Subject: Autonomous floor grinding robot

Hello,

We grind concrete floors in warehouses and car parks with walk-behind machines. Good operators are hard to find, and the dust and vibration wear them out. We want an autonomous floor grinding robot that finds its own way round a hall it has never seen, while one worker watches from a tablet. Our depots would take about 150 a year. Our own fitters repair them, so they need ordinary tools and parts they can buy anywhere.

It should grind at least 600 mm wide in one pass with no unground strip inside that width, follow floors that wave by 15 mm either way, and work eight-hour shifts. It must take the shoes we stock: trapezoid, with three 8 mm pins, one near the narrow end and two 42 mm beyond it, 40 mm apart. One worker changes them on site without lifting gear.

The dust is silica. The machine collects its own, holds at least 70 litres and up to 120 kg, and lets out air with 99.9% of the fine dust removed. One worker takes a full load away without lifting it.

Sites give us 380 V, 50 Hz from 63 A five-pole IEC 60309 plugs. The connected load is 25 kW. Unplugged, it must travel and map for two hours. It should travel at 0.4 m/s, go up and down 12-degree ramps, cross 25 mm sills and pass a 1.1 m passage. Our goods lifts allow 2.7 m length, 1.9 m height and 1,400 kg empty. People walk through these halls, and the electrics must meet EN 60204-1.

We aim to pay about 60,000 euros each. I understand you have a normal machine builder's shop, with assembly, machining, painting, sheet metal and welding, and outside suppliers for forgings, plastics, castings, rubber, gears, heat treatment and circuit boards.

Regards,
Fleet manager, floor preparation

The designer's answer:

**Where the power comes from**

Even at half load, an 18.5 kW grinding motor uses about 74 kWh in a shift. LiFePO4 batteries of 1.2 kWh weigh 11 kg each, so that would add some 680 kg and break the 1,400 kg limit. Grinding therefore runs from the mains cable, and batteries serve only travel and mapping.

The main consumers are the 18.5 kW motor, a 2.2 kW blower, a 3 kW charger and a 0.55 kW compressor: 24.3 kW of rated output together. The busiest phase carries about 38 + 5 + 14 = 57 A, under the plug's 63 A.

Two 24 V, 50 Ah batteries in series hold 2.4 kWh. Control at its full 480 W and level travel at about 165 W give 3.7 hours.

**Four plates that cancel each other**

One disc of the full width would twist the robot off its lane. With 375 kg of head on it (estimated), friction of 0.5 and a 300 mm radius, the wheels would have to hold about 550 N m. Four motors would avoid that, but need four drives and four sets of cables. I use one motor with a standard IEC 160 flange and a gear train that turns neighbouring plates opposite ways. I expect it to cost less. At 1,460 rpm, 18.5 kW is a raised output for that size, so the motor may have to be ordered.

The plates are 330 mm across, on a square of 342 mm. Set square to the travel, they would leave a 15 mm strip down the middle. Turning the square by 3 degrees puts a rear plate over the front gap, and the diamonds then cover about 687 mm.

The motor gives 121 N m at 1,460 rpm. A 22-tooth pinion and 55-tooth spindle gears bring this to 584 rpm and 76 N m a plate before losses. The inverter's limit of 17.5 kW from the mains allows at most 17,500 / (4 × 61) = 72 N m, less the losses in inverter, motor and gears. Each plate carries about 920 N; at friction of 0.5 and a 128 mm radius it needs 59 N m. Half the motor's torque goes to each side, which bends the 40 mm wide, module 4 teeth at about 26 MPa. Case-hardened 16MnCr5 is chosen for flank wear and shocks from floor joints.

The gears run in oil in a sand-cast A356 case. A welded steel box would need long oil-tight seams. At 150 a year a pattern pays and a die does not. Casting asks for draft and flared boss roots; the 15 mm rim takes the lid's screws. The bearing seats are bored in one set-up so that the gear centres hold. Each spindle runs in two 6208 bearings.

**A head that is lifted but not pushed**

An actuator that holds the head at a set height would dig in or lose contact on a wavy floor. So two 20 mm plate arms carry the head, and the actuator's upper end hangs on an eye bolt that slides 20 mm. Pulled, the bolt lands on disc springs and lifts. For grinding, the actuator runs out to half that travel, and the head follows the floor about 20 mm either way, mostly on its own weight. It also pitches by 3 degrees each way on its pins.

The head's weight acts 584 mm from the pivot and the actuator 283 mm, so lifting starts at 375 × 9.81 × 584 / 283 = 7.6 kN. The arms add a little, and the force falls as the head rises; the actuator is rated for 15 kN. Two index bolts lock the raised arms for tool changes.

**Ramps, sills and tipping**

Two driven wheels and two casters steer on the spot without a steering gear. With a full drum on 12 degrees, each 300 mm wheel needs 13.4 kN × (0.21 + 0.02) × 0.15 / 2 = 230 N m. A 48 V servo through a 100:1 reducer gives 430. A 25 mm sill has a lever of 83 mm under about 5.4 kN, or 450 N m, against a peak of 860.

The wheel's weight goes into two 32008 taper bearings, not the reducer. The axle bends at about 56 MPa by the outer bearing (5.4 kN × 65 mm on a 40 mm seat) and about as much at the hub's keyway, and the reducer is a bought unit.

Raised, the front of the skirt stands about 284 mm up and 910 mm ahead of the axle, which clears a 17-degree ramp. The crest is tighter: on 12 degrees it rises about 63 mm between the wheels, and the drum's own casters hang at 69.

With the head up and the drum empty, I estimate the centre of mass 187 mm behind the axle and 611 mm high. A 1 m/s² stop would tip the robot forward at about 11 degrees nose down. It therefore takes ramps head uphill and comes down in reverse, and a tilt sensor bars forward travel beyond 5 degrees nose down. The caster beam is a solid 140 × 50 mm bar, whose 41 kg help keep the casters down.

**Dust that one worker can roll away**

A separate vacuum would have to follow the robot, so the extractor is on board. At 270 m³/h, air moves at 27 m/s in the 60 mm hose and 11 m/s through the skirt's notches. A baffle throws the grit down, three cartridges take the finer dust, and an H13 cassette guards the exhaust.

The drum is 400 mm across and holds 83 L at the level switch. It rolls on its own casters, but must hang clear for travel and seal under the filter. Two cranks of 60 mm lift it. A full drum of about 155 kg needs 91 N m with the cranks level. By hand that is 170 N at the bar, and a slip would drop the load. A self-locking 120 N m gear motor turns the lever while a button is held.

**Sheet, tube and seams**

At this volume press tools don't pay. Panels and cabinets are 2 mm sheet, laser-cut and folded, so their shapes keep to straight bends. The chassis is 50 mm square tube with 8 mm walls under a 10 mm deck, and 20 mm plates carry the axles. Chassis and shell are welded and coated separately. The 2 mm of play between them is shimmed at the sill screws, so weld distortion isn't forced into the panels.

**People and the trailing cable**

Roof lidars and cameras map the hall. Two safety scanners, a radar and five ultrasonic sensors guard the robot's surroundings. Full speed is allowed only forward with the fields clear. Otherwise the robot creeps at 0.08 m/s, which needs about 3 mm of braking plus reaction time; the front safety edge gives 10 mm after it switches.

The supply cable trails behind. A snag of 300 N trips a pull switch. The motor cables pass close to the lift pivot, where they bend least, and a concertina suction hose takes up the head's rise.

**Building it and opening it again**

Drives, casters and lift frame go onto the chassis first, then batteries, blower and compressor. The shell is lowered over two pilots. The drum goes in from above, then the filter. The head is built on a bench and pinned between the arms; wired backplates, doors, hood, roof and bumper follow.

In service, batteries pass through the low hatches and the blower comes out behind a screwed panel. The cartridges come down once the drum is away. The head leaves forward once the bumper, its hose and its cables are off and its four pins are drawn.

**Check against the brief**

- Finding its way: not shown. Lidars, cameras, computer and the tablet's router are in the model; the software, and how it keeps off its own cable, have to be worked out.
- Grinding width: met, 687 mm, but without an inner strip only on a straight course. Front and rear plates overlap by 3.5 mm there, so a drift of 0.6 degrees over their 360 mm opens one. The square must turn further than 3 degrees; how far has to be worked out. The body leaves about 115 mm unground along a right-hand wall and 150 on the left.
- Floor waves: met on long waves, with 20 mm either way on new shoes; once the 8 mm segments are worn down, about 12 mm is left downward. Missed on short ones: with the wheels on a crest, and the head 484 mm ahead and the casters 1,205 mm behind in troughs, the head must drop 30 + 30 × 484 / 1,205 = 42 mm. The eye bolt must slide at least 41 mm instead of 20 (2 × 42 × 283 / 584 = 40.7), with more room for its spring and sensor and more than 3 degrees of pitch for the head, and the actuator must run out further as the shoes wear. Tilt across the width is left to the elastic plate couplings, to be tested.
- Eight-hour shifts: supply met; heat and wear to be tested.
- Stocked shoes: met; the plates have 8.2 mm holes on that pattern.
- Shoe change: to be tested. The rear plates have only about 150 mm of height under them; if hands don't reach, the lift must go higher.
- Repair: parts met for bearings and seals, which are standard sizes; the grinding motor has a standard flange but may have to be ordered. Ordinary tools are missed at the drive axles: the wheel hubs are shrunk on, so changing the reducer, bearings or seal there takes heat and a puller. A bought cone clamping bush must replace that fit; its size for the 860 N m peak has to be worked out. Gears and case come from us; would spares at your depots do?
- Dust: 83 L and 120 kg, met. The lever motor's margin is only about 1.3 before friction, so lifting a full drum is to be tested; if it stalls, it needs a stronger motor.
- Exhaust: H13 stops 99.95%, but only at the cassette's rated flow. Its maker must confirm 270 m³/h, which is 1.9 m/s through the 300 × 130 mm face, or the cassette must grow; leaks past its seals are to be tested.
- Emptying without lifting: met; the full drum's 155 kg roll on four casters of 60 kg each.
- Supply: met, 57 A of 63 A at the plug. Losses come on top of the 24.3 kW of rated output, so with grinding, suction and charging all at their peak the load would pass 25 kW. The inverter is therefore set to draw 17.5 kW at most; blower, charger, compressor and motor fan take up to 3.3 + 3.1 + 0.7 + 0.2 = 7.3 kVA, which makes 24.8. Grinding itself needs 4 × 59 N m × 61 rad/s = 14.4 kW before losses in gears, motor and inverter, so whether the cap leaves enough is to be tested; otherwise the charger must be throttled during grinding.
- Unplugged: met on level floors, 3.7 hours calculated.
- Speed: 0.47 m/s forward, met; missed in reverse, at 0.08 m/s, so descents are slow. Full speed in reverse needs a rear scanner field that covers the braking on a 12-degree descent, yet ends before it meets the floor at the ramp's foot; its length and the braking have to be worked out.
- Ramps: torque met at 12 degrees. The crest passes only about 6 mm under the drum's casters, before the tyres give, so clearance there is to be tested, as is grip on dust. If the casters touch, the drum must hang higher.
- Sills: torque met; grip to be tested. Taken square, the edge asks for a friction of 83 / 125 = 0.66, doubtful on dust, so a grippier tyre or crossing one wheel at a time has to be worked out.
- Passage: met, 951 mm over the side camera.
- Lift: met, 2,390 mm long, 1,688 high and 1,250 kg.
- EN 60204-1: designed for, with a lockable main switch and stop circuit; to be tested.
- Price: not costed; quotes have to show whether 60,000 euros holds. The single grinding motor, folded sheet and sand casting serve it.

The inlet box stands 111 mm behind the rear safety edge, so only the rear scanner protects people from it. The rear safety edge must reach out past the box and its plug, so that it switches first; the goods lift leaves 310 mm for that. What carries it there, clear of the plug and its cable, has to be worked out.

That edge, the eye bolt's longer slide with all that goes with it, the wheel hubs' clamping bush, the rear scanner's field for full speed and the plates' further turn aren't in the model yet; all five hold up its release.

design.py (build123d, millimetres) builds the pieces and their assembly, and ends with product, the parts list, where each made piece names the folder of its shop programs. Its other words: bodies: what moves as one, the first standing still; joins: how the copies of a body hold; joints: a tree, each at 0 in the pose drawn; stops: copies that meet at the end of a range; loops: pins that close a linkage; couples: gears, screws, belts and cables; followers: pushed along until they touch; rolls: how it runs on the floor; springs: their two ends; cables: drawn only; order: each copy with the way it comes from, and how far; show: about six seconds of the product at work; along: threaded on before the wire is fixed; bends: pressed aside as the other moves; carries: the load of its use; yearly: how many are made in a year; spec: the ratings, loads, sizes and flows of such a product; drives: what moves each axis; tools: tool points with their payload. Part 1 of 7:

FILE: design.py
"""Autonomous floor grinding robot with the square head. x = 0 at the drive axle, the head toward -x, the left side toward -y."""

import math
from contextlib import contextmanager
from functools import cache

from build123d import *


# ---------------------------------------------------------------- sizes: skin
SKIN, BEND_R = 2, 2
SETBACK = SKIN + BEND_R
HALF_W, REAR_X = 430, 1223
IN_W, IN_X = HALF_W - SKIN, REAR_X - SKIN
HOOD_Z, ROOF_Z = 1400, 1550
NOSE, BROW_X, CHIN = (-680, 1027), -150, (-72, 415)
SILL_Z, REAR_SILL_Z, ARCH_R = 265, 290, 160
BAY_X0, BAY_X1, BAY_Z, BAY_BACK_Y = 494, 968, 915, 30
PROW_X, PROW_HALF, PROW_ROOT_X = 120, 95, 459
NOTCH_X, NOTCH_Y, SHELF_Z = 1035, 195, 898
GUARD_Z0, GUARD_Z1, GUARD_SCREW_Z = 946, 1325, (992, 1280)
SPLIT_X = 727
SLOPE = math.degrees(math.atan2(HOOD_Z - NOSE[1], BROW_X - NOSE[0]))
SLOPE_L = math.dist(NOSE, (BROW_X, HOOD_Z))
HOOD_SCREWS, HOOD_SCREW_Y = (45, SLOPE_L / 2, SLOPE_L - 45), 413
SILL_SCREW_Z, REAR_SCREW_Z = 290, 299
SILL_SCREWS_LEFT, CORNER_SCREWS = (182, 424), (1009, 1183)
SILL_SCREWS_RIGHT, RIGHT_REAR_SCREWS = (182, 424, 496, 690), (770, 919)
REAR_SCREWS, SEAM_SCREWS, SEAM_X = (-360, -120, 120, 360), (408, 653), 1204
BLOWER_PANEL_SCREWS = [(SPLIT_X + 20, 873)] + [(SEAM_X, z) for z in SEAM_SCREWS]
CHEEK_HOLES = [(-534, 1063), (-534, 1009)]
SLOT_L, SLOT_W, SLOT_PITCH = 32, 5, (57, 24)
SEAM = 1.5
TAB_T, TAB_W, TAB_NOSE, TAB_TAIL, TAB_INSET = 5, 22, 9, 20, 10
PULL, PULL_CUT, PULL_SCREWS = (124, 78), (96, 42), (108, 62)
VENT, VENT_CUT = 116, 92
LIGHT, LIGHT_CUT = (120, 16), (112, 10)
SONAR, SONAR_CUT = (42, 50), 25
SONAR_LEFT, SONAR_RIGHT = (1009, 367), (796, 359)
CAMERA_Z, CAMERA_CUT = 1488, 56
CLINCH_HOLE, SMALL_CLINCH_HOLE = 6.4, 5.4  # for self-clinching nuts M5 and M4
SNAP_PLAY, SNAP_CATCH = 0.6, 0.6  # of snap-in fittings in a coated hole
BUTTON_CUT = 22.3  # IEC 60947-5-1 panel hole
INLET_AT, INLET_BOX, INLET_L, INLET_WALL, BOX_FLANGE, INLET_PITCH = (-340, 606), 120, 127, 5, 152, 69
INLET_FLANGE, INLET_SCREWS, INLET_CUT, INLET_BACK = (110, 106), (85, 77), 75, 20  # panel inlet IEC 60309, 63 A
SWITCH_AT, SWITCH, SWITCH_PITCH = (235, 610), (64, 84), 68
SWITCH_BODY, POLE_PITCH, SWITCH_HOLE = (70, 90, 70), 23, 22  # behind the panel
SCANNER, SCANNER_BASE, SCANNER_HOLES, SCAN_PLANE = (80, 80, 101), (80, 120, 6), (56, 102), 73
FRONT_SCANNER, REAR_SCANNER, HOOD_PAD_T, SCANNER_PAD_T = (190, -250), (915, 165), 8, 25  # up the hood's slope and across; under the deck
ANTENNAS = [(52, 1452), (145, 1163)]
STACK_AT, STACK_D, STACK_TOP, STACK_PCD, STEADY_Z = (1145, 290), 110, 1595, 136, 1300
LIDAR_X, MAST_X, PUCK_X = 226, 415, 70
ROOF_BLOCKS, ROOF_PULLS = [(362, -262), (362, 262)], [(605, 35), (850, 35)]
ROOF_SEAM_X = BAY_X0 + 2
LIDAR_POSTS, MAST_POSTS, MAST_CAP_D = [(72, -32), (72, 32)], [(38, -24), (38, 24)], 114

# Hatches: centre along the face, centre height, width, height, pulls above the centre, screws (along, up, the way to the panel's edge)
LOW_HATCH = (198, 475, 430, 200, [0], [(u, v, math.copysign(90, v)) for u in (-175, 175) for v in (-90, 90)])
BIG_HATCH = (135, 987, 550, 718, [-240, 240], [(u, v, 90 - math.copysign(90, u)) for u in (-265, 265) for v in (-200, 200)] + [(u, v, math.copysign(90, v)) for u in (-140, 140) for v in (-349, 349)])
CORNER_HATCH = (1092, 545, 174, 268, [0], [(u, v, 90 - math.copysign(90, u)) for u in (-77, 77) for v in (-97, 97)])
BLOWER_HATCH = (967, 690, 416, 310, [0], [(u, v, math.copysign(90, v)) for u in (-160, 160) for v in (-145, 145)])
REAR_HATCH = (-100, 547, 256, 264, [0], [(u, v, math.copysign(90, v)) for u in (-112, 112) for v in (-122, 122)])
COVER_SCREW_Z, FLAP_SCREW_X, FLAP_SCREW_Z = (950, 1158, 1366), (586, 876), 1388

# Cabinets and door openings: from and to along the face, floor height, ceiling height, depth
FRONT_CAB = (BROW_X, 436, 625, HOOD_Z - 2 * SKIN, 260)
UPPER_CAB = (PROW_ROOT_X + SKIN, NOTCH_X - SKIN, 895, ROOF_Z - 2 * SKIN, 260)
REAR_CAB = (-410, 29, 724, ROOF_Z - 2 * SKIN, 160)
LOWER_BAY = (PROW_ROOT_X + SKIN, SPLIT_X, 322, 893, 0)
DOOR_GAP, DOOR_DEPTH, HINGE_IN, HINGE_DEPTH, HINGE_D, DOOR_WASHER = 3, 20, 15, 10, 6, 1.6
LATCH_IN, LATCH_DROP, LATCH_SCREWS = 62, 24, (22, -70)
SMALL_PAN, LARGE_PAN, BLOCK_DEPTH = (156, 78, 24), (220, 138, 36), 47
REBATE_DEPTH, REBATE_W, DOOR_SEAL_W, SINK_SEAL_H, HATCH_LAND, HATCH_SEAL_T = 30, 14, 8, 16, 20, 1
# Doors, about their centres: vents, light bar, button recess, latch spindle height
LEFT_DOOR = dict(cab=FRONT_CAB, vents=[(u, v) for v in (232, -288) for u in (-195, 195)], light=340, pan=((0, 234), SMALL_PAN), latch=28)
UPPER_DOOR = dict(cab=UPPER_CAB, vents=[(u, v) for v in (168, -225) for u in (-194, 194)], light=278, pan=((0, 170), SMALL_PAN), latch=26)
REAR_DOOR = dict(cab=REAR_CAB, vents=[(-120, 245), (-120, -310), (120, -310)], light=362, pan=((62, 246), LARGE_PAN), latch=24)
LOWER_DOOR = dict(cab=LOWER_BAY, vents=[], light=None, pan=None, latch=76)
STOP_BUTTON, BLUE_BUTTON = (-37, 0), (37, 0)
LAMPS, SELECTORS = [(-48, 32), (38, 32)], [(-48, -32), (38, -32)]
# Backplates: width, height, height of the centre above the cabinet's
FRONT_PLATE, UPPER_PLATE, REAR_PLATE = (480, 600, 10), (480, 420, 0), (360, 600, 25)
INVERTER_AT, SINK = (-105, 100), (160, 280, 64)  # its heat sink stands out of the cabinet's back, in the open air
BACKPLATE_T, STANDOFF_H, PORT_D, PORT_RISE, LEAD_HOLE = 5, 14, 60, 48, 14
STAY_DOOR, STAY_ROOF = 220, (120, -110)
# In cabinets' sides, by depth and height above the middle
INTAKE_AT, OUTLET_AT, ISOLATOR_AT, ISOLATOR_CUT, ISOLATOR_PITCH, SIDE_PORT = (-180, -270), (-80, 280), (-70, -170), 50, 52, (-75, -275)
CONDUIT_D, CONDUIT_IN, CONDUIT_Z, CORE_D, FEED_D = 40, 30, 696, 9.5, 30  # a core of 25 mm2, and a sheathed cable of five
# The box behind the inlet and the switch's housing: from and to along the rear face, floor height, ceiling height, depth
ELBOW, HOUSING, BOX_WALL, SOCKET_L = (-385, -295, 566, 720, 66), (112, 312, 520, 720, 90), 3, 20
BOARD, BOARD_HOLES, BOARD_AT, BOARD_PLUG = (160, 100, 1.6), (150, 90), (135, 100), (46, 41)

# ---------------------------------------------------------------- sizes: chassis and running gear
RAIL, RAIL_WALL, RAIL_Z0, DECK_T, DECK_X0 = 50, 8, 262, 10, 125
RAIL_Z = RAIL_Z0 + RAIL / 2
SHELL_PLAY = 2  # all round between the chassis and the body shell, shimmed at the sill screws
DECK_W, DECK_X1 = IN_W - SHELL_PLAY, IN_X - SHELL_PLAY
DECK_Z = RAIL_Z0 + RAIL + DECK_T
POST, POST_WALL, FOOT_T, FOOT_PITCH, POST_TOP = 40, 4, 10, 76, 1290
PILOT_D, PILOT_H, PILOT_SPIGOT, FOOT_HOLE, SILL_HOLE, WASHER_T = 24, 100, 16, 11, 10, 1.6
TUNNEL_Y = IN_W - FRONT_CAB[4]
FRONT_POST_X, BEAM_X = 242, (BAY_X0 - SKIN - POST / 2, BAY_X1 + SKIN + POST / 2)
BEAM_Y0 = -390
POSTS = [(FRONT_POST_X, POST / 2 - TUNNEL_Y, 0), (FRONT_POST_X, TUNNEL_Y - POST / 2, 0), (BEAM_X[0], BEAM_Y0 + POST / 2, 90), (BEAM_X[0], TUNNEL_Y - POST / 2, 90), (BEAM_X[1], BEAM_Y0 + POST / 2, 90), (BEAM_X[1], 10, 90)]
WHEEL_D, WHEEL_W, WHEEL_Y0, WHEEL_WEB_Y, WHEEL_WEB_T, WHEEL_PCD = 300, 100, 350, 400, 25, 92
AXLE_Z = WHEEL_D / 2
AXLE_PLATE_Y, AXLE_PLATE_T, GUSSET, LASHING_HOLE = 280, 20, (130, 92, 12), (-52, 275)
CASTER_BEAM_W, LASHING_Y = 140, 250
HUB_BARREL_D, HUB_FLANGE_D, HUB_PCD, HUB_Y0, HUB_COVER_T = 100, 156, 130, 266, 10
TAPER = (40, 68, 19)  # tapered roller bearing 32008
AXLE_SEAL, SEAL_GAP = (48, 62, 8), 4  # the gap is for the outer bearing's cage
TAPER_Y, AXLE_D, AXLE_Y0, AXLE_Y1, HUB_SEAT_Y, SHIM_T, KEY_L, LONG_KEY_L = (269, 325), 35, 87, 408, 360, 0.5, 45, 140
DRIVE_Y, SERVO_RISE, SERVO, SERVO_PCD, REDUCTION = 150, 200, 130, 145, 100  # 130 servo flange
CASTER_X, CASTER_Y, CASTER_D, CASTER_TRAIL, CASTER_H, CASTER_HOLES = 1140, 365, 200, 65, 250, (105, 80)
BUMPER_Z0, BUMPER_H, BUMPER_W, BUMPER_Y, BUMPER_X0, BUMPER_X1, BUMPER_CUT = 365, 50, 40, 442, -1025, -80, 160
BRACKET, BRACKET_X0, BUMPER_SCREWS, BUMPER_WALL, NUT_BAR = 40, -275, (-255, -180, -105), 3, (30, 10)
EDGE_Z, EDGE_H, EDGE_T = 266, 24, 16
FRONT_EDGE, EDGE_PROUD = (25, 14), 15  # depth and height; it stands 12 before the sonars, switches after 2 and gives 10 more
CARRIER, EDGE_LEAD = (5, 15), 30  # the flat bar behind that edge, which ends short of it for the lead
HAND_COVER, HAND_COVER_PITCH, HAND_HOLE_X = (64, 42), 34, -802
BATTERY, BATTERY_AT = (260, 168, 175), (310, 290)  # it passes the low hatch upright
BLOWER_AT, BLOWER_FEET = (1070, 260), [(u, v) for u in (-200, -60) for v in (-125, 125)]
EARTH_STUD, DECK_PORT, SCANNER_PORT = (1090, -200), (1120, -130), (800, 122)
GRIP_EYE_Y, EYE_DROP, PULL_SWITCH_PITCH = -70, 18.5, (100, 52)  # the eye is 135 clear of the left caster's sweep
DUCT_X, DUCT_Y, DUCT_H, DUCT_SCREWS, FEET_T = (520, 940), (34, 106), 60, [(560, 52), (900, 52)], 4
COMPRESSOR_AT, COMPRESSOR_FEET = (620, 310), [(u, v) for u in (-100, 100) for v in (-60, 60)]

# ---------------------------------------------------------------- sizes: head
HEAD_X, HEAD_W, HEAD_R, HEAD_TOP, LID_T = -484, 724, 96, 240, 15
BAND_T, BAND_Z0, BAND_Z1, SKIRT_Z, RIVET_Z, RIVET_PITCH = 3, 40, 186, 40, 65, 142
STUD_X, STUD_Z, BAND_FLOAT, BAND_SINK = 212, 150, 15, 5
SKIRT_NOTCH, NOTCH_PITCH = (84, 4), 106  # five a side let in the air: 6700 mm2, 11 m/s along the floor, under 0.2 kPa in the shroud
SKIRT_T, STRIP_H, WIPER_Z0, WIPER_H, CASE_RIM_Z = 2, 20, 172, 12, 86
CASE_W, CASE_Z0, CASE_FLOOR, CASE_WALL, CASE_DRAFT = 708, 66, (120, 130), 15, 1.2
LID_Z = HEAD_TOP - LID_T
CASE_TOP, BOSS_TOP, BOSS_D, IDLER_BOSS_D, CASE_GASKET_T = LID_Z - 1, 142, 120, 58, 1.2
LID_W, LID_SCREW_AT = 704, 344.5
LID_SCREWS = [p for s in (-LID_SCREW_AT, LID_SCREW_AT) for k in (-240, -80, 80, 240) for p in ((s, k), (k, s))]
LID_DOWELS, DUCTS, DUCT_D, FILLER_AT = [(-LID_SCREW_AT, 0), (LID_SCREW_AT, 0)], [(297, 297)], 54, (-260, 0)
HOSE_BORE, HOSE_D, STUB_H, STUB_PCD = 60, 68, 55, 77
MODULE, PINION_Z, IDLER_Z, WHEEL_Z, BACKLASH, GEAR_Z0, GEAR_W = 4, 22, 28, 55, 0.2, 160, 40
SPINDLE_R, SPINDLE_SKEW = 242, 48  # the rear plates cover the gap between the front ones
SPINDLE_BEARING, SPINDLE_BEARING_Z, IDLER_BEARING = (40, 80, 18), (82, 120), (25, 52, 15)  # 6208 and 6205
GEAR_BORE, CAP_PCD, FLANGE_D, FLANGE_T = 38, 100, 130, 14
PLATE_D, PLATE_Z, PLATE_T, COUPLING_T, COUPLING_PCD, SHOE_R = 330, 14, 12, 16, 96, 128
SHOE_PINS = [(-22, 0), (20, -20), (20, 20)]
FLANGE_Z = PLATE_Z + PLATE_T + COUPLING_T
MOTOR_Z, MOTOR_D, COWL_Z, MOTOR_TOP = 275, 308, 592, 862
MOTOR_FLANGE, MOTOR_SPIGOT, MOTOR_PCD, MOTOR_SHAFT = 350, 250, 300, (42, 110)  # IEC 160 B5
TRUNNION_Z, STOP_PIN_X, FLOAT, PIN_D = 355, 218, 3, 20
HEAD_POST_Y, HEAD_POST_T, HEAD_FOOT, HEAD_FOOT_PITCH = 195, 25, (106, 50, 10), 76
FOOT_SLIDE, POST_WASHER_T = 3, 2  # each way: the posts are set to the welded lift frame, 0.5 off its bushes, and then bolted down

# ---------------------------------------------------------------- sizes: lift
PIVOT, PIVOT_D, LIFT, SINK_ANGLE = (100, 380), 30, 18, 2  # raised, the head clears a ramp of 15 degrees, which is taken head uphill both ways; it sinks with the shoes' wear and into hollows
ARM_Y, ARM_T, ARM_R = 222, 20, (42, 50)
PIVOT_SHIM_T = 3  # chosen from 0 to 6 a side, to leave 0.5 between the two weldments
CROSS_X, CROSS_Z, CROSS = -180, 370, (100, 60, 8)
EAR_PIN, EAR_Y, EAR_T, EAR_PIN_D, EAR_PIN_PCD = (-205, 465), 18, 12, 18, 44
RAM_ANGLE, RAM_L, SEAT_L, DISC_STACK = 48, 550, 668, 25.4  # lengths from the ear pin
ANCHOR_TRAVEL, COLLAR_AT, COLLAR, FLOAT_SENSOR_Y = 20, 24, (56, 15), 25  # the anchor's travel lets the head ride 41 up and down
PRELOAD_SPRING = dict(wire=4.5, outer=36, active_coils=5, free_length=65)  # 27 N/mm, or 6 N/mm at the tools
LOCK_R, LOCK_D, LOCK_THREAD, LOCK_STROKE = 150, 20, 30, 20

# ---------------------------------------------------------------- sizes: dust unit
DRUM_X, DRUM_Y, DRUM_D, DRUM_Z0, DRUM_Z1 = (BAY_X0 + BAY_X1) / 2, -190, 400, 140, 880
TROLLEY_H, TROLLEY_R, TROLLEY_CASTER, TROLLEY_HOLES = 75, 30, 168, [(-112, 33), (112, 33)]
HANDLE_W, HANDLE_D, HANDLE_Z = 165, 12, (772, 170)
LEVER_AT, CRANK, LEVER_SWING, LEVER_D, LEVER_L, LEVER_ANGLE, LEVER_R = (-210, 720), 60, 86, 20, 530, 22, 90  # raised, it stays 100 under the bay cover, room for a hand
CRANK_T, CRANK_GAP, LEVER_SHAFT_D, LEVER_SQUARE, CRANK_WASHER_T = 6, 4, 30, 20, 4
CRANK_ANGLE, CRANK_PIN_D, ROLLER_D, ROLLER_W = LEVER_SWING / 2, 10, 30, 15  # the cranks swing about the level, so the rollers rise nearly straight
CRANK_PIN = polar(CRANK, CRANK_ANGLE)
FINGER_Y, FINGER_Z, FINGER_W, FINGER_T, FINGER_X = 70, (360, 640), 20, 10, 232  # guide fingers, about the drum's axis
TRACK_T, TRACK_W, TRACK_PLAY, TRACK_RAMP, FUNNEL_PLAY = 20, 25, 0.4, (20, 40), 2
GUIDE_Z0, GUIDE_Z1, GUIDE_T, GUIDE_L, GUIDE_SCREW_PCD = 667, 810, 3, 290, 84
CRANK_OUT = (BAY_X1 - BAY_X0) / 2 - GUIDE_T - CRANK_GAP
FILTER_Z0, SHEET_Z, SHEET_T, PLENUM_H = DRUM_Z1 + 12, POST_TOP + POST, 6, 100
FILTER_INLET, FILTER_INLET_Z, CARTRIDGE_R, SUCTION_AT = 140, 960, 105, (680, 95)
PLENUM_X, PLENUM_Y, PLENUM_SCREWS = (505, 957), (-385, 148), (-345, -120, 105)
FULL_Z, VACUUM_AT = 825, (-150, -120)  # dust reaches the level switch's tip at 83 L

WHITE, LIGHT_GREY, GREY, DARK, BLACK = "#efefef paint", "#c9c9c9 paint", "#7d7d7d paint", "#4c4c4e paint", "#111111 paint"
DRUM_GREY, LILAC, ZINC = "#b2b2b0 paint", "#d6d6ea plastic", "zinc steel"
S235, S355, DC01, ALU = "mild steel S235", "structural steel S355", "steel DC01", "aluminium 6061-T6"
C45, CRMO, GEAR_STEEL = "steel C45", "alloy steel 42CrMo4", "case-hardening steel 16MnCr5"
PITCH = {3: 0.5, 4: 0.7, 5: 0.8, 6: 1, 8: 1.25, 10: 1.5, 12: 1.75, 16: 2, 20: 2.5, 30: 3.5}
CLEAR = {3: 3.4, 4: 4.5, 5: 5.5, 6: 6.6, 8: 9, 10: 11, 12: 13.5, 16: 17.5}
UP, DOWN, FORE, AFT, PORT, STARBOARD = (0, 0, 1), (0, 0, -1), (-1, 0, 0), (1, 0, 0), (0, -1, 0), (0, 1, 0)
CUT = Mode.SUBTRACT
BASE = (Align.CENTER, Align.CENTER, Align.MIN)


# ---------------------------------------------------------------- features
def polar(r, angle, centre=(0, 0)):
    return (centre[0] + r * math.cos(math.radians(angle)), centre[1] + r * math.sin(math.radians(angle)))


def ring(pcd, count, start=0, centre=(0, 0)):
    return [polar(pcd / 2, start + 360 * k / count, centre) for k in range(count)]


def corners(w, h, centre=(0, 0)):
    return [(centre[0] + a * w / 2, centre[1] + b * h / 2) for a in (-1, 1) for b in (-1, 1)]


def block(x0, x1, y0, y1, z0, z1, r=0, mode=Mode.ADD):
    """A box between its faces; r rounds the upright edges."""
    slab([((x0 + x1) / 2, (y0 + y1) / 2)], abs(x1 - x0), abs(y1 - y0), min(z0, z1), max(z0, z1), r, mode)


def slab(points, w, h, z0, z1, r=0, mode=Mode.ADD):
    with BuildSketch(Plane.XY.offset(z0)) as outline:
        with Locations(*points):
            RectangleRounded(w, h, r) if r else Rectangle(w, h)
    extrude(outline.sketch, amount=z1 - z0, dir=UP, mode=mode)


def plate(points, z0, z1, plane=Plane.XY, r=0, mode=Mode.ADD):
    with BuildSketch(plane.offset(z0)) as outline:
        Polygon(*points, align=None)
        if r:
            fillet(outline.vertices(), r)
    extrude(outline.sketch, amount=z1 - z0, dir=plane.z_dir, mode=mode)


def rod(d, starts, way, length, mode=Mode.ADD):
    with Locations(*[Plane(origin=p, z_dir=way).location for p in starts]):
        Cylinder(d / 2, length, align=BASE, mode=mode)


def disc(d, z0, z1, points=((0, 0),), mode=Mode.ADD):
    rod(d, [(x, y, z0) for x, y in points], UP, z1 - z0, mode)


def holes(d, points, z0=-SKIN, z1=0):
    if points:
        disc(d, z0, z1, points, CUT)


def windows(points, w, h, z0=-SKIN, z1=0, r=0):
    if points:
        slab(points, w, h, z0, z1, r, CUT)


def vent_slots(points, face=Plane.XY):
    if points:
        with Locations(*[face.location * Pos(u, v, -SKIN / 2) for u, v in points]):
            Box(SLOT_L, SLOT_W, 2 * SKIN, mode=CUT)


def turned(*profile, plane=Plane.XY, mode=Mode.ADD):
    """Revolves a profile of (diameter, height) about the plane's normal."""
    with BuildSketch(Plane(plane.origin, plane.x_dir, -plane.y_dir)) as half:
        Polygon(*[(d / 2, z) for d, z in profile], align=None)
    revolve(half.sketch, Axis(plane.origin, plane.z_dir), mode=mode)


def blind(d, starts, way, depth, tap=0):
    """Drilled holes with the drill's point; tap is the depth of a thread of size d, drilled on at its core size."""
    core = round((d - PITCH[d]) * 10 + 0.01) / 10 if tap else d
    thread = [(d, 0), (d, tap), (core, tap)] if tap else [(d, 0)]
    for p in starts:
        turned((0, 0), *thread, (core, depth), (0, depth + 0.3 * core), plane=Plane(origin=p, z_dir=way), mode=CUT)


def tapped(d, starts, way, depth):
    blind(d, starts, way, depth + 3 * PITCH[d], depth)


def countersunk(d, points, z):
    for x, y in points:
        turned((0, 0), (2.24 * d + 0.1, 0), (0, -1.12 * d - 0.05), plane=Plane(origin=(x, y, z)), mode=CUT)


def keyseat(w, length, z, floor):
    """A shaft's keyway toward +x, with round ends."""
    with BuildSketch(Plane.YZ.offset(floor)) as slot:
        with Locations((0, z)):
            SlotOverall(length, w, rotation=90)
    extrude(slot.sketch, amount=20, mode=CUT)


def folded(points, plane, length, t=SKIN, r=BEND_R):
    """Sheet whose middle line runs through points, bent at each with the inside radius r, and drawn along the plane's normal."""
    pts, sides = [Vector(*p) for p in points], ([], [])
    ways = [(b - a).normalized() for a, b in zip(pts, pts[1:])]
    left = [Vector(-w.Y, w.X) for w in ways]
    for edges, shift in zip(sides, (t / 2, -t / 2)):
        here = pts[0] + left[0] * shift
        for k, corner in enumerate(pts[1:-1]):
            turn = math.atan2(ways[k].cross(ways[k + 1]).Z, ways[k].dot(ways[k + 1]))
            mid_r = math.copysign(r + t / 2, turn)
            centre = corner - ways[k] * mid_r * math.tan(turn / 2) + left[k] * mid_r
            arc = [centre + n * (shift - mid_r) for n in (left[k], (left[k] + left[k + 1]).normalized(), left[k + 1])]
            edges += [Edge.make_line(here, arc[0]), Edge.make_three_point_arc(*arc)]
            here = arc[2]
        edges.append(Edge.make_line(here, pts[-1] + left[-1] * shift))
    ends = [Edge.make_line(p + n * t / 2, p - n * t / 2) for p, n in ((pts[0], left[0]), (pts[-1], left[-1]))]
    extrude(plane * Face(Wire(sides[0] + sides[1] + ends)), amount=length, dir=plane.z_dir)


def flange(a, b, depth, foot=0, t=SKIN, r=BEND_R):
    """Folds a flange down from the edge a to b of a sheet under z = 0, which lies left of that edge; foot turns its end outward."""
    way = Vector(*b) - Vector(*a)
    out, mid = Vector(way.Y, -way.X).normalized(), r + t / 2
    line = [(-1, -t / 2), (mid, -t / 2)] + ([(mid, t / 2 - depth), (mid + t / 2 + foot, t / 2 - depth)] if foot else [(mid, -depth)])
    folded(line, Plane(origin=(*b, 0), x_dir=out, z_dir=-way), way.length, t, r)


def tray(w, h, depth):
    """A pan of w x h outside, its face at z = 0 and four flanges below."""
    x, y = w / 2 - SETBACK, h / 2 - SETBACK
    block(-x, x, -y, y, -SKIN, 0)
    for a, b in (((1 - x, -y), (x - 1, -y)), ((x, 1 - y), (x, y - 1)), ((x - 1, y), (1 - x, y)), ((-x, y - 1), (-x, 1 - y))):
        flange(a, b, depth)


def rolled(d, height, t=SKIN, gap=0.5):
    """A rolled shell of outside diameter d, with its weld seam toward +y."""
    with BuildSketch(Plane.XZ.rotated((0, 0, 90 + math.degrees(gap / d)))) as wall:
        with Locations((d / 2 - t / 2, height / 2)):
            Rectangle(t, height)
    revolve(wall.sketch, Axis.Z, 360 - 2 * math.degrees(gap / d))


def rounded_band(w, depth, r, height, t, gap=0.5):
    """A band of w x depth outside with the corner radius r, and its weld seam toward +x."""
    x, y = (w - t) / 2, (depth - t) / 2
    folded([(x, gap / 2), (x, y), (-x, y), (-x, -y), (x, -y), (x, -gap / 2)], Plane.XY, height, t, r - t)


def box_tube(length, w, h, wall, r=None):
    """A rectangular tube along x from 0, w wide in y and h high in z."""
    r = r or 1.5 * wall
    with BuildSketch(Plane.YZ) as section:
        RectangleRounded(w, h, r)
        RectangleRounded(w - 2 * wall, h - 2 * wall, r - wall, mode=CUT)
    extrude(section.sketch, amount=length)


def bent_rod(points, d, r, wall=0):
    with BuildLine() as path:
        FilletPolyline(*points, radius=r)
    with BuildSketch(Plane(origin=points[0], z_dir=Vector(*points[1]) - Vector(*points[0]))) as section:
        Circle(d / 2)
        if wall:
            Circle(d / 2 - wall, mode=CUT)
    sweep(section.sketch, path.wire())


def slot_field(u0, columns, v0, rows, clear=()):
    """Centres of ventilation slots, less those that come near a (centre, width, height) in clear."""
    grid = [(u0 + i * SLOT_PITCH[0], v0 + k * SLOT_PITCH[1]) for i in range(columns) for k in range(rows)]
    return [(u, v) for u, v in grid if all(abs(u - c[0]) > (w + SLOT_L) / 2 + 6 or abs(v - c[1]) > h / 2 + 12 for c, w, h in clear)]


def teeth(count, z0, z1):
    """Cuts involute tooth gaps, 20 degrees, with a tooth on +x."""
    pitch_r, angle = MODULE * count / 2, math.radians(20)
    base_r, root_r = pitch_r * math.cos(angle), pitch_r - 1.25 * MODULE
    involute = lambda r: math.tan(a := math.acos(min(base_r / r, 1))) - a
    half_gap = lambda r: math.degrees((math.pi * MODULE / 2 + BACKLASH) / (2 * pitch_r) - involute(pitch_r) + involute(r))
    low_r = max(base_r, root_r + 0.2 * MODULE)
    radii = [low_r + (pitch_r + 1.1 * MODULE - low_r) * k / 4 for k in range(5)]
    with BuildSketch(Plane.XY.offset(z0)) as gap:
        with BuildLine():
            flanks = [[polar(r, side * half_gap(r)) for r in radii] for side in (-1, 1)]
            for flank in flanks:
                Spline(*flank)
            Polyline(flanks[0][-1], (pitch_r + 2 * MODULE, 0), flanks[1][-1])
            Polyline(flanks[0][0], (root_r, -0.42 * MODULE), (root_r, 0.42 * MODULE), flanks[1][0])
        make_face()
    gaps = [gap.sketch.face().rotate(Axis.Z, (k + 0.5) * 360 / count) for k in range(count)]
    extrude(gaps, amount=z1 - z0, dir=UP, mode=CUT)


def barbs(w, h, behind=SKIN):
    """Snap barbs that catch behind a panel, above and below its cut-out h high."""
    for s in (-1, 1):
        plate([(s * (h / 2 - 1.2), -behind - 0.3), (s * (h / 2 + SNAP_CATCH), -behind - 0.3), (s * (h / 2 - 1.2), -behind - 6)], -w / 2, w / 2, Plane.YZ)


def female(d, points, z0, z1, pitch=None):
    return [{"male": False, "d": d, "pitch": pitch or PITCH[d], "from": [x, y, z0], "to": [x, y, z1]} for x, y in points]


def female_along(d, starts, way, depth):
    return [{"male": False, "d": d, "pitch": PITCH[d], "from": list(p), "to": list(Vector(*p) + Vector(*way) * depth)} for p in starts]


PIECES, MAKERS = {}, {}


def piece(name, **entry):
    def register(make):
        PIECES[name], MAKERS[name] = entry, cache(make)
        return MAKERS[name]
    return register


def made(name, material, finish, **more):
    return piece(name, folder=name.lower().replace(" ", "_"), material=material, finish=finish, **more)


def bought(name, sold_as, finish, grams, material="steel", **more):
    return piece(name, bought=sold_as, finish=finish, material=material, grams=grams, **more)


# ---------------------------------------------------------------- chassis: rails, deck and plates welded in a jig
BAY_OUT = (BAY_X0 - SKIN, BAY_X1 + SKIN)
DECK_BAY, DECK_BAY_Y = (BAY_OUT[0] - SHELL_PLAY, BAY_OUT[1] + SHELL_PLAY), BAY_BACK_Y + SKIN + SHELL_PLAY
CROSS_L = 2 * (DECK_W - RAIL)
CROSS_RAIL_X = (DECK_X0 + RAIL / 2, DECK_BAY[0] - RAIL / 2, DECK_BAY[1] + RAIL / 2)
CASTER_BEAM_X, PILOTS = (DECK_BAY[1] + DECK_X1) / 2, [POSTS[0][:2], POSTS[5][:2]]
EDGE_SCREWS, REAR_EDGE_SCREWS, EDGE_SCREW_Z = (1000, 1100, 1190), (-300, 0, 300), EDGE_Z + EDGE_H / 2
FOOT_SCREWS = [polar(s * FOOT_PITCH / 2, turn, (x, y)) for x, y, turn in POSTS for s in (-1, 1)]
STRAP_SCREWS = [(BATTERY_AT[0], s * BATTERY_AT[1] + k * (BATTERY[1] / 2 + 20)) for s in (-1, 1) for k in (-1, 1)]
BLOWER_SCREWS = [(BLOWER_AT[0] + u, BLOWER_AT[1] + v) for u, v in BLOWER_FEET]
COMPRESSOR_SCREWS = [(COMPRESSOR_AT[0] + u, COMPRESSOR_AT[1] + v) for u, v in COMPRESSOR_FEET]
PULL_SWITCH_SCREWS = corners(*PULL_SWITCH_PITCH)
RIGHT_HINGE = (UPPER_CAB[0] + DOOR_GAP + HINGE_IN, HALF_W - HINGE_DEPTH)


def rail(x0, x1, side=-1, sill=(), edge=()):
    """A chassis rail, tapped in its outer wall for the panels (x, z) and the safety edge (x)."""
    box_tube(x1 - x0, RAIL, RAIL, RAIL_WALL)
    for d, points in ((8, sill), (5, [(x, EDGE_SCREW_Z) for x in edge])):
        if points:
            rod(d, [(x - x0, side * RAIL / 2, z - RAIL_Z) for x, z in points], (0, -side, 0), RAIL_WALL + 2, CUT)


@made("Right rail", S235, LIGHT_GREY)
def make_right_rail():
    with BuildPart() as part:
        rail(DECK_X0, DECK_X1, 1, [(x, SILL_SCREW_Z) for x in SILL_SCREWS_RIGHT + RIGHT_REAR_SCREWS] + [(x, REAR_SCREW_Z) for x in CORNER_SCREWS], EDGE_SCREWS)
    return part.part


@made("Left front rail", S235, LIGHT_GREY)
def make_left_front_rail():
    with BuildPart() as part:
        rail(DECK_X0, DECK_BAY[0], sill=[(x, SILL_SCREW_Z) for x in SILL_SCREWS_LEFT])
    return part.part


@made("Left rear rail", S235, LIGHT_GREY)
def make_left_rear_rail():
    with BuildPart() as part:
        rail(DECK_BAY[1], DECK_X1, sill=[(x, REAR_SCREW_Z) for x in CORNER_SCREWS], edge=EDGE_SCREWS)
    return part.part


@made("Cross rail", S235, LIGHT_GREY)
def make_cross_rail():
    with BuildPart() as part:
        rail(0, CROSS_L)
    return part.part


@made("Rear rail", S235, LIGHT_GREY)
def make_rear_rail():
    with BuildPart() as part:
        rail(-CROSS_L / 2, CROSS_L / 2, sill=[(y, REAR_SCREW_Z) for y in REAR_SCREWS], edge=REAR_EDGE_SCREWS)
        rod(6, [(CROSS_L / 2, 0, -RAIL / 2)], UP, RAIL_WALL + 1, CUT)  # earthing strap
        rod(8, [(CROSS_L / 2 + GRIP_EYE_Y, 0, -RAIL / 2)], UP, RAIL_WALL + 1, CUT)  # eye for the pull switch's lanyard
    return part.part


@made("Spine rail", S235, LIGHT_GREY)
def make_spine_rail():
    with BuildPart() as part:
        rail(*DECK_BAY)
    return part.part


@made("Deck", S235, LIGHT_GREY)
def make_deck():
    with BuildPart() as part:
        x0, x1 = DECK_BAY
        plate([(DECK_X0, -DECK_W), (x0, -DECK_W), (x0, DECK_BAY_Y), (x1, DECK_BAY_Y), (x1, -DECK_W), (DECK_X1, -DECK_W), (DECK_X1, DECK_W), (DECK_X0, DECK_W)], -DECK_T, 0)
        holes(PILOT_SPIGOT, PILOTS, -DECK_T)
        holes(8, FOOT_SCREWS + BLOWER_SCREWS + COMPRESSOR_SCREWS, -DECK_T)
        holes(6, STRAP_SCREWS + DUCT_SCREWS + [EARTH_STUD], -DECK_T)
        holes(LEAD_HOLE, [DECK_PORT, SCANNER_PORT], -DECK_T)
        holes(HINGE_D + 0.2, [RIGHT_HINGE], -DECK_T)
    return part.part


@made("Axle plate", S355, LIGHT_GREY)
def make_axle_plate():
    with BuildPart() as part:
        plate([(-92, 110), (-55, 62), (62, 62), (215, 216), (DECK_BAY[0], 236), (DECK_BAY[0], RAIL_Z0), (DECK_X0, RAIL_Z0), (DECK_X0, DECK_Z), (165, DECK_Z), (165, 390), (130, 425), (-25, 458), (-68, 458), (-92, 434)], 0, AXLE_PLATE_T)
        holes(LOCK_THREAD, [LOCK_AT], 0, AXLE_PLATE_T)
        holes(36, [LASHING_HOLE], 0, AXLE_PLATE_T)  # for a towing or lashing hook
        holes(HUB_BARREL_D + 0.8, [(0, AXLE_Z)], 0, AXLE_PLATE_T)  # clears the barrel as cut; six bolts clamp the flange
        holes(CLEAR[10], ring(HUB_PCD, 6, 30, (0, AXLE_Z)), 0, AXLE_PLATE_T)
        holes(PIVOT_D + 0.25, [PIVOT], 0, AXLE_PLATE_T)
    return part.part


@made("Axle gusset", S355, LIGHT_GREY)  # leads the wheel's tilting moment into the front cross rail
def make_axle_gusset():
    with BuildPart() as part:
        w, h, t = GUSSET
        plate([(0, 0), (0, -h), (15, -h), (w, -15), (w, 0)], -t / 2, t / 2)
    return part.part


@made("Caster beam", S235, LIGHT_GREY)  # backs both caster plates; solid, so that they stay down with the head raised, in a protective stop up to 10 degrees nose down
def make_caster_beam():
    with BuildPart() as part:
        block(-CROSS_L / 2, CROSS_L / 2, -CASTER_BEAM_W / 2, CASTER_BEAM_W / 2, -RAIL / 2, RAIL / 2)
        holes(22, [(DECK_PORT[1], CASTER_BEAM_X - DECK_PORT[0])], -RAIL / 2, RAIL / 2)
        tapped(16, [(s * LASHING_Y, 0, -RAIL / 2) for s in (-1, 1)], UP, 30)  # for lashing eyes DIN 580
        tapped(5, [(GRIP_EYE_Y + v, u, -RAIL / 2) for u, v in PULL_SWITCH_SCREWS], UP, 12)
    return part.part


@made("Scanner pad", S235, LIGHT_GREY)  # brings the rear scanner's plane under the rails, the casters' plates and the pull switch
def make_scanner_pad():
    with BuildPart() as part:
        slab([(0, 0)], *SCANNER_BASE[:2], -SCANNER_PAD_T / 2, SCANNER_PAD_T / 2)
        tapped(6, [(x, y, SCANNER_PAD_T / 2) for x, y in corners(*SCANNER_HOLES)], DOWN, 14)
    return part.part


@made("Shell pilot", C45, "steel")  # enters a post's foot before the skin comes down to the deck
def make_shell_pilot():
    with BuildPart() as part:
        spigot = PILOT_SPIGOT + 0.05
        turned((0, 1 - DECK_T), (spigot - 1, 1 - DECK_T), (spigot, 2 - DECK_T), (spigot, 0), (PILOT_D, 0), (PILOT_D, PILOT_H - 25), (6, PILOT_H), (0, PILOT_H))
    return part.part


@bought("Sill shim", "slotted shim 18 x 24 for M8, 2 thick, of a set from 0.5 to 4", ZINC, 5)
def make_sill_shim():
    with BuildPart() as part:
        slab([(0, 0)], 24, 18, 0, SHELL_PLAY, 2)
        holes(CLEAR[8], [(0, 0)], 0, SHELL_PLAY)
        windows([(0, 6)], CLEAR[8], 12, 0, SHELL_PLAY)
    return part.part


@made("Caster plate", S235, LIGHT_GREY)
def make_caster_plate():
    with BuildPart() as part:
        slab([(0, 0)], 2 * (IN_X - CASTER_X) - 6, 2 * (IN_W - CASTER_Y) - 6, 0, RAIL_Z0 - CASTER_H, 5)
        holes(10, corners(*CASTER_HOLES), 0, RAIL_Z0 - CASTER_H)
    return part.part


@made("Outrigger", S235, WHITE)
def make_outrigger():
    with BuildPart() as part:
        block(0, IN_W - AXLE_PLATE_Y - AXLE_PLATE_T, -BRACKET / 2, BRACKET / 2, -BRACKET / 2, BRACKET / 2)
    return part.part


@made("Bumper bracket", S235, WHITE)
def make_bumper_bracket():
    with BuildPart() as part:
        block(0, CHIN[0] - 2 - BRACKET_X0, -BRACKET / 2, BRACKET / 2, -BRACKET / 2, BRACKET / 2)
        holes(CLEAR[6], [(x - BRACKET_X0, 0) for x in BUMPER_SCREWS], -BRACKET / 2, BRACKET / 2)
    return part.part


# ---------------------------------------------------------------- bumper
BUMPER_MID = BUMPER_Y - BUMPER_W / 2
MITRE = math.tan(math.radians(22.5))
BUMPER_FRONT = BUMPER_X0 + BUMPER_W / 2
BUMPER_CHAMFER = BUMPER_CUT - BUMPER_W * MITRE * math.sqrt(0.5)
BUMPER_KNEE = BUMPER_FRONT + BUMPER_CHAMFER
CORNER_L, BUMPER_LEAD_X = BUMPER_CHAMFER * math.sqrt(2), BUMPER_X1 - 40
CORNER_SONAR = CORNER_L + BUMPER_W / 2 * MITRE - SONAR[0] / 2 - 3  # along the corner, at its rear end
HAND_COVER_SCREWS = ring(HAND_COVER_PITCH, 2, 90)


def bumper_tube(length, square_end=False):
    """Along x, its outer wall toward -y, mitred at 22.5 degrees."""
    over, y = 20, BUMPER_W
    with BuildSketch(Plane.YZ.offset(-over)) as section:
        RectangleRounded(BUMPER_W, BUMPER_H, 4)
        RectangleRounded(BUMPER_W - 2 * BUMPER_WALL, BUMPER_H - 2 * BUMPER_WALL, 1, mode=CUT)
    extrude(section.sketch, amount=length + 2 * over)
    end = 0 if square_end else y * MITRE
    plate([(-y * MITRE, -y), (length + end, -y), (length - end, y), (y * MITRE, y)], -BUMPER_H, BUMPER_H, mode=Mode.INTERSECT)


def hand_hole(x):
    """In the inner wall, for a sonar's plug."""
    rod(SONAR_CUT, [(x, BUMPER_W / 2, 0)], PORT, 5, CUT)
    rod(3, [(x + u, BUMPER_W / 2, z) for u, z in HAND_COVER_SCREWS], PORT, 5, CUT)


def bumper_side():
    bumper_tube(BUMPER_X1 - BUMPER_KNEE, True)
    holes(CLEAR[6], [(x - BUMPER_KNEE, 0) for x in BUMPER_SCREWS], -BUMPER_H / 2, 0)
    hand_hole(HAND_HOLE_X - BUMPER_KNEE)
    rod(LEAD_HOLE, [(BUMPER_LEAD_X - BUMPER_KNEE, BUMPER_W / 2, 0)], PORT, 5, CUT)  # sensor cable


@made("Bumper left", S235, WHITE)
def make_bumper_left():
    with BuildPart() as part:
        bumper_side()
    return part.part


@made("Bumper right", S235, WHITE)
def make_bumper_right():
    with BuildPart() as part:
        bumper_side()
        mirror(about=Plane.XZ, mode=Mode.REPLACE)
    return part.part


@made("Bumper corner", S235, WHITE)
def make_bumper_corner():
    with BuildPart() as part:
        bumper_tube(CORNER_L)
        rod(SONAR_CUT, [(CORNER_SONAR, -BUMPER_W / 2, 0)], STARBOARD, 5, CUT)
    return part.part


@made("Bumper front", S235, WHITE)
def make_bumper_front():
    with BuildPart() as part:
        bumper_tube(2 * (BUMPER_MID - BUMPER_CHAMFER))
        rod(SONAR_CUT, [(BUMPER_MID - BUMPER_CHAMFER, -BUMPER_W / 2, 0)], STARBOARD, 5, CUT)
        hand_hole(BUMPER_MID - BUMPER_CHAMFER)
    return part.part


@made("Bumper cover", DC01, WHITE)
def make_bumper_cover():
    with BuildPart() as part:
        slab([(0, 0)], *HAND_COVER, 0, SKIN, 3)
        holes(CLEAR[3], HAND_COVER_SCREWS, 0, SKIN)
    return part.part


@made("Nut bar", S235, WHITE)  # welded inside the bumper's ends
def make_nut_bar():
    with BuildPart() as part:
        block(BUMPER_SCREWS[0] - 14, BUMPER_SCREWS[-1] + 14, -NUT_BAR[0] / 2, NUT_BAR[0] / 2, -NUT_BAR[1] / 2, NUT_BAR[1] / 2)
        holes(6, [(x, 0) for x in BUMPER_SCREWS], -NUT_BAR[1] / 2, NUT_BAR[1] / 2)
    return part.part


@bought("Bumper plug", "ribbed tube plug 50 x 40", "black plastic", 12, "LDPE")
def make_bumper_plug():
    with BuildPart() as part:
        slab([(0, 0)], BUMPER_W, BUMPER_H, 0, 5, 4)
        slab([(0, 0)], BUMPER_W - 2 * BUMPER_WALL, BUMPER_H - 2 * BUMPER_WALL, -10, 0, 1)  # its ribs are drawn pressed flat
    return part.part


def bumper_line(out, short=0):
    """The bumper in plan, so far outside its face, and ending so far short of the safety edge's ends."""
    x, y, cut, end = BUMPER_X0 - out, BUMPER_Y + out, BUMPER_CUT + out * MITRE * math.sqrt(2), BRACKET_X0 - 3 - short
    return [(end, -y), (x + cut, -y), (x, cut - y), (x, y - cut), (x + cut, y), (end, y)]


EDGE_BACK = EDGE_PROUD - FRONT_EDGE[0]
CARRIER_LINE = [(x, y, CARRIER[1] / 2) for x, y in bumper_line(EDGE_BACK - CARRIER[0] / 2, EDGE_LEAD)]


@made("Edge carrier", S235, WHITE)  # welded on edge under the bumper: a blow presses the safety edge square against it
def make_edge_carrier():
    with BuildPart() as part:
        folded([p[:2] for p in CARRIER_LINE], Plane.XY, CARRIER[1], CARRIER[0], CARRIER[0])
    return part.part


@bought("Front safety edge", "self-adhesive safety edge 14 wide and 25 deep, 8k2, 12 of travel, mitred to length", "black rubber", 650, "rubber EPDM")
def make_front_safety_edge():
    with BuildPart() as part:
        plate(bumper_line(EDGE_PROUD) + bumper_line(EDGE_BACK)[::-1], 0, FRONT_EDGE[1])
        nose = [Vector(*p, z) for p in bumper_line(EDGE_PROUD) for z in (0, FRONT_EDGE[1])]
        fillet([e for e in part.edges().filter_by(Plane.XY) if all(any((v.center() - p).length < 0.01 for p in nose) for v in e.vertices())], 6)
    return part.part


@bought("Rear safety edge", "pressure-sensitive safety edge 24 x 16 on its rail, 8k2, mitred to length", "#262626 plastic", 800, "aluminium")
def make_rear_safety_edge():
    with BuildPart() as part:
        x, y = IN_X + EDGE_T + SKIN, IN_W + EDGE_T + SKIN
        plate([(BAY_X1, -y), (x, -y), (x, y), (BAY_X1, y), (BAY_X1, DECK_W), (DECK_X1, DECK_W), (DECK_X1, -DECK_W), (BAY_X1, -DECK_W)], 0, EDGE_H - 1)
        windows([(BAY_X1, 0)], 2 * (SKIN + SHELL_PLAY), 2 * IN_W, 0, EDGE_H)
        for d, depth in ((CLEAR[5], 20), (11, 10)):
            for s in (-1, 1):
                rod(d, [(u, s * y, EDGE_H / 2) for u in EDGE_SCREWS], (0, -s, 0), depth, CUT)
            rod(d, [(x, v, EDGE_H / 2) for v in REAR_EDGE_SCREWS], FORE, depth, CUT)
    return part.part


@bought("Earthing strap", "antistatic trailing strap 30 x 4 with its terminal", LILAC, 90, "rubber")
def make_earthing_strap():
    with BuildPart() as part:
        with BuildSketch(Plane.XZ) as side:
            with BuildLine():
                Polyline((14, -50), (14, 0), (-12, 0), (-12, -4), (10, -4), (10, -50))
                ThreePointArc((10, -50), (42, -172), (130, -RAIL_Z0))
                Line((130, -RAIL_Z0), (132, 3.5 - RAIL_Z0))
                ThreePointArc((132, 3.5 - RAIL_Z0), (45.5, -170), (14, -50))
            make_face()
        extrude(amount=15, both=True)
        holes(CLEAR[6], [(0, 0)], -4)
    return part.part


@bought("Grip eye", "eye bolt DIN 580 M8", ZINC, 60, threads=[{"male": True, "d": 8, "pitch": 1.25, "from": [0, 0, 0], "to": [0, 0, -13]}])  # leads the pull switch's lanyard
def make_grip_eye():
    with BuildPart() as part:
        turned((0, -13), (8, -13), (8, 0), (20, 0), (20, 4), (14, 6), (0, 6))
        rod(36, [(-4, 0, EYE_DROP)], AFT, 8)
        rod(20, [(-10, 0, EYE_DROP)], AFT, 20, CUT)
    return part.part

# The supply cable's mesh grip hooks into the lanyard. A snag stops the robot within the spring's travel, at two thirds of what the cable bears
@bought("Pull switch", "rope-pull safety switch 24 V, two NC contacts, trips at 300 N, with a spring lanyard that gives 120 more up to 500 N", "#2a2a2c paint", 750, "aluminium")
def make_pull_switch():
    with BuildPart() as part:
        eye = DECK_X1 - RAIL / 2 - CASTER_BEAM_X
        slab([(0, 0)], PULL_SWITCH_PITCH[0] + 14, PULL_SWITCH_PITCH[1] + 14, 0, 4, 5)
        block(-115, 65, -18, 18, 0, 2 * EYE_DROP, 5)
        rod(14, [(10, 18, 22)], STARBOARD, 10)  # gland
        rod(6, [(65, 0, EYE_DROP)], AFT, eye - 54)  # the lanyard and its thimble, drawn stiff
        rod(18, [(eye + 18, -3, EYE_DROP)], STARBOARD, 6)
        rod(10, [(eye + 18, -3, EYE_DROP)], STARBOARD, 6, CUT)
        holes(CLEAR[5], PULL_SWITCH_SCREWS, 0, 4)
    return part.part


# ---------------------------------------------------------------- wheel drives: z is the distance from the robot's middle
CONE_END = TAPER_Y[1] + TAPER[2]
SEAL_END = CONE_END + SEAL_GAP + AXLE_SEAL[2]
HUB_END = SEAL_END + 2
REDUCER_Y = HUB_Y0 - HUB_COVER_T
AXLE_SEAT, AXLE_END, HUB_BORE = TAPER[0] + 0.02, AXLE_D - 0.03, TAPER[1] - 0.02  # m5, f6 and N7
KEYSEAT_W = 9.98  # P9
KEY_DEPTH = {10: (5, 3.3), 12: (5, 3.3)}  # DIN 6885: in the shaft, in the hub
HUB_SHRINK = AXLE_D + 0.06  # u6: the hub is shrunk on and holds 1100 N m without its key
AXLE_KEYS = {"Long key 10": (185, LONG_KEY_L), "Key 10": (HUB_SEAT_Y + 24, KEY_L)}  # middle and length; the reducer's bears 63 MPa at 430 N m


def keyway(bore, w, z0, z1):
    block(0, bore / 2 + KEY_DEPTH[w][1], -w / 2, w / 2, z0, z1, mode=CUT)


@made("Hub housing", S355, "steel")
def make_hub_housing():
    with BuildPart() as part:
        d, lip, seal = HUB_BARREL_D, AXLE_SEAL[0] + 3, AXLE_SEAL[1]
        turned((TAPER[1] + 2, HUB_Y0), (HUB_FLANGE_D - 2, HUB_Y0), (HUB_FLANGE_D, HUB_Y0 + 1), (HUB_FLANGE_D, AXLE_PLATE_Y), (d, AXLE_PLATE_Y), (d, HUB_END - 2), (d - 4, HUB_END),
               (lip, HUB_END), (lip, SEAL_END), (seal, SEAL_END), (seal, CONE_END + 2), (seal + 1, CONE_END), (HUB_BORE, CONE_END), (HUB_BORE, HUB_Y0 + 1))
        holes(CLEAR[10], ring(HUB_PCD, 6), HUB_Y0, AXLE_PLATE_Y)
    return part.part


@made("Hub cover", S355, "steel")
def make_hub_cover():
    with BuildPart() as part:
        spigot, end = HUB_BORE - 0.08, TAPER_Y[0] - SHIM_T
        turned((60, REDUCER_Y), (HUB_FLANGE_D - 2, REDUCER_Y), (HUB_FLANGE_D, REDUCER_Y + 1), (HUB_FLANGE_D, HUB_Y0), (spigot, HUB_Y0), (spigot, end - 0.5), (spigot - 1, end), (60, end))
        holes(CLEAR[10], ring(HUB_PCD, 6), REDUCER_Y, HUB_Y0)
    return part.part


@made("Axle", CRMO, "steel")
def make_axle():
    with BuildPart() as part:
        d, seat, inner = AXLE_END, AXLE_SEAT, TAPER_Y[0] + TAPER[2]
        turned((0, AXLE_Y0), (d - 2, AXLE_Y0), (d, AXLE_Y0 + 1), (d, TAPER_Y[0] - 3), (seat - 1, TAPER_Y[0] - 3), (seat, TAPER_Y[0] - 2), (seat, inner), (48, inner), (48, TAPER_Y[1]),
               (seat, TAPER_Y[1]), (seat, HUB_SEAT_Y - 2), (seat - 1, HUB_SEAT_Y - 1), (HUB_SHRINK, HUB_SEAT_Y - 1), (HUB_SHRINK, AXLE_Y1 - 1), (d - 2, AXLE_Y1), (0, AXLE_Y1))
        tapped(12, [(0, 0, AXLE_Y0)], UP, 24)
        tapped(12, [(0, 0, AXLE_Y1)], DOWN, 24)
        for z, length in AXLE_KEYS.values():
            keyseat(KEYSEAT_W, length, z, AXLE_D / 2 - KEY_DEPTH[10][0])
    return part.part


@made("Seal sleeve", C45, "steel")  # between the outer cone and the hub; the seal runs on it, and its taper leads it through the lip
def make_seal_sleeve():
    with BuildPart() as part:
        bore, d = TAPER[0] - 0.04, AXLE_SEAL[0]
        turned((bore + 1, CONE_END), (d - 2, CONE_END), (d, CONE_END + 2), (d, SEAL_END), (d - 3.5, HUB_SEAT_Y), (bore, HUB_SEAT_Y), (bore, CONE_END + 0.5))
    return part.part


@made("Wheel hub", CRMO, "steel")
def make_wheel_hub():
    with BuildPart() as part:
        top, back = WHEEL_WEB_Y + WHEEL_WEB_T - 1, WHEEL_WEB_Y - 15
        turned((AXLE_D + 1, HUB_SEAT_Y), (58, HUB_SEAT_Y), (60, HUB_SEAT_Y + 1), (60, back), (114, back), (114, WHEEL_WEB_Y), (69.9, WHEEL_WEB_Y), (69.9, top - 1), (68, top),
               (56, top), (56, AXLE_Y1 + 1), (AXLE_D, AXLE_Y1 + 1), (AXLE_D, HUB_SEAT_Y + 0.5))
        holes(8, ring(WHEEL_PCD, 6, 30), back, WHEEL_WEB_Y)
        keyway(AXLE_D, 10, HUB_SEAT_Y, AXLE_Y1 + 1)
    return part.part


@made("End washer", S235, ZINC)
def make_end_washer():
    with BuildPart() as part:
        disc(50, 0, 5)
        holes(CLEAR[12], [(0, 0)], 0, 5)
    return part.part


@made("Hub cap", DC01, "#b9bcc4 paint")
def make_hub_cap():
    with BuildPart() as part:
        disc(114, 0, 3)
        holes(CLEAR[8], ring(WHEEL_PCD, 6, 30), 0, 3)
    return part.part


@bought("Drive wheel", "solid rubber drive wheel 300 x 100 on a steel centre, 800 kg", "#484848 plastic", 13000)
def make_drive_wheel():
    with BuildPart() as part:
        y1, web = WHEEL_Y0 + WHEEL_W, WHEEL_WEB_Y + WHEEL_WEB_T
        turned((70, WHEEL_WEB_Y), (126, WHEEL_WEB_Y), (126, WHEEL_Y0), (WHEEL_D, WHEEL_Y0), (WHEEL_D, y1), (126, y1), (122, web), (70, web))
        fillet([e for e in part.edges().filter_by(GeomType.CIRCLE) if e.radius > 140], 12)
        holes(CLEAR[8], ring(WHEEL_PCD, 6, 30), WHEEL_WEB_Y, web)
    return part.part


def race(d0, d1, width):
    with BuildPart() as part:
        turned((d0, 0), (d1, 0), (d1, width), (d0, width))
    return part.part


for _name, _sold, _sizes, _split, _grams in (("Axle bearing", "tapered roller bearing 32008, 40 x 68 x 19", TAPER, 56, 135), ("Spindle bearing", "ball bearing 6208, 40 x 80 x 18", SPINDLE_BEARING, 54, 185)):
    bought(f"{_name} inner", _sold, "steel", _grams)(lambda s=_sizes, d=_split: race(s[0], d, s[2]))
    bought(f"{_name} outer", _sold, "steel", _grams)(lambda s=_sizes, d=_split: race(d + 0.1, s[1], s[2]))
piece("Idler bearing inner", bought="BEARING 6205")(lambda: race(IDLER_BEARING[0], 33.6, IDLER_BEARING[2]))
piece("Idler bearing outer", bought="BEARING 6205")(lambda: race(33.7, IDLER_BEARING[1], IDLER_BEARING[2]))
bought("Axle shim", "laminated shim ring 60 x 68, peeled to 0.05 of end play", "steel", 3)(lambda: race(60, HUB_BORE - 0.2, SHIM_T))
bought("Axle seal", "radial shaft seal 48 x 62 x 8 NBR with dust lip", "black rubber", 16, "rubber NBR")(lambda: race(*AXLE_SEAL))
bought("Spindle seal", "radial shaft seal 50 x 68 x 8 NBR with dust lip", "black rubber", 24, "rubber NBR")(lambda: race(50, 68, 8))


def key(w, length):
    with BuildPart() as part:
        with BuildSketch(Plane.YZ):
            SlotOverall(length, w, rotation=90)
        extrude(amount=8)
    return part.part


bought("Key 10", "parallel key DIN 6885 A 10 x 8 x 45", "steel", 27)(lambda: key(10, KEY_L))
bought("Long key 10", "parallel key DIN 6885 A 10 x 8 x 140", "steel", 86)(lambda: key(10, LONG_KEY_L))
bought("Key 12", "parallel key DIN 6885 A 12 x 8 x 56", "steel", 40)(lambda: key(12, 56))
REDUCER = "right-angle bevel planetary reducer 142, 100:1, hollow shaft 35, 450 N m, 900 N m peak"
SERVO_SCREWS = [(SERVO_RISE, u, DRIVE_Y + v) for u, v in ring(SERVO_PCD, 4, 45)]


@bought("Reducer case", REDUCER, "#c8c8c8 paint", 15500, threads=female(10, ring(HUB_PCD, 6), REDUCER_Y, REDUCER_Y - 20) + female_along(8, SERVO_SCREWS, FORE, 16))
def make_reducer_case():
    with BuildPart() as part:
        block(-78, 78, -74, 74, AXLE_Y0 + 1, REDUCER_Y, 22)
        rod(118, [(70, 0, DRIVE_Y)], AFT, SERVO_RISE - 86)
        block(SERVO_RISE - 16, SERVO_RISE, -SERVO / 2, SERVO / 2, DRIVE_Y - SERVO / 2, DRIVE_Y + SERVO / 2)
        holes(55.1, [(0, 0)], AXLE_Y0, REDUCER_Y)
        rod(40.1, [(0, 0, DRIVE_Y)], AFT, SERVO_RISE, CUT)
        rod(48.1, [(99.9, 0, DRIVE_Y)], AFT, 12.2, CUT)
        rod(110.05, [(SERVO_RISE, 0, DRIVE_Y)], FORE, 6, CUT)
        holes(10, ring(HUB_PCD, 6), REDUCER_Y - 20, REDUCER_Y)
        rod(8, SERVO_SCREWS, FORE, 16, CUT)
    return part.part
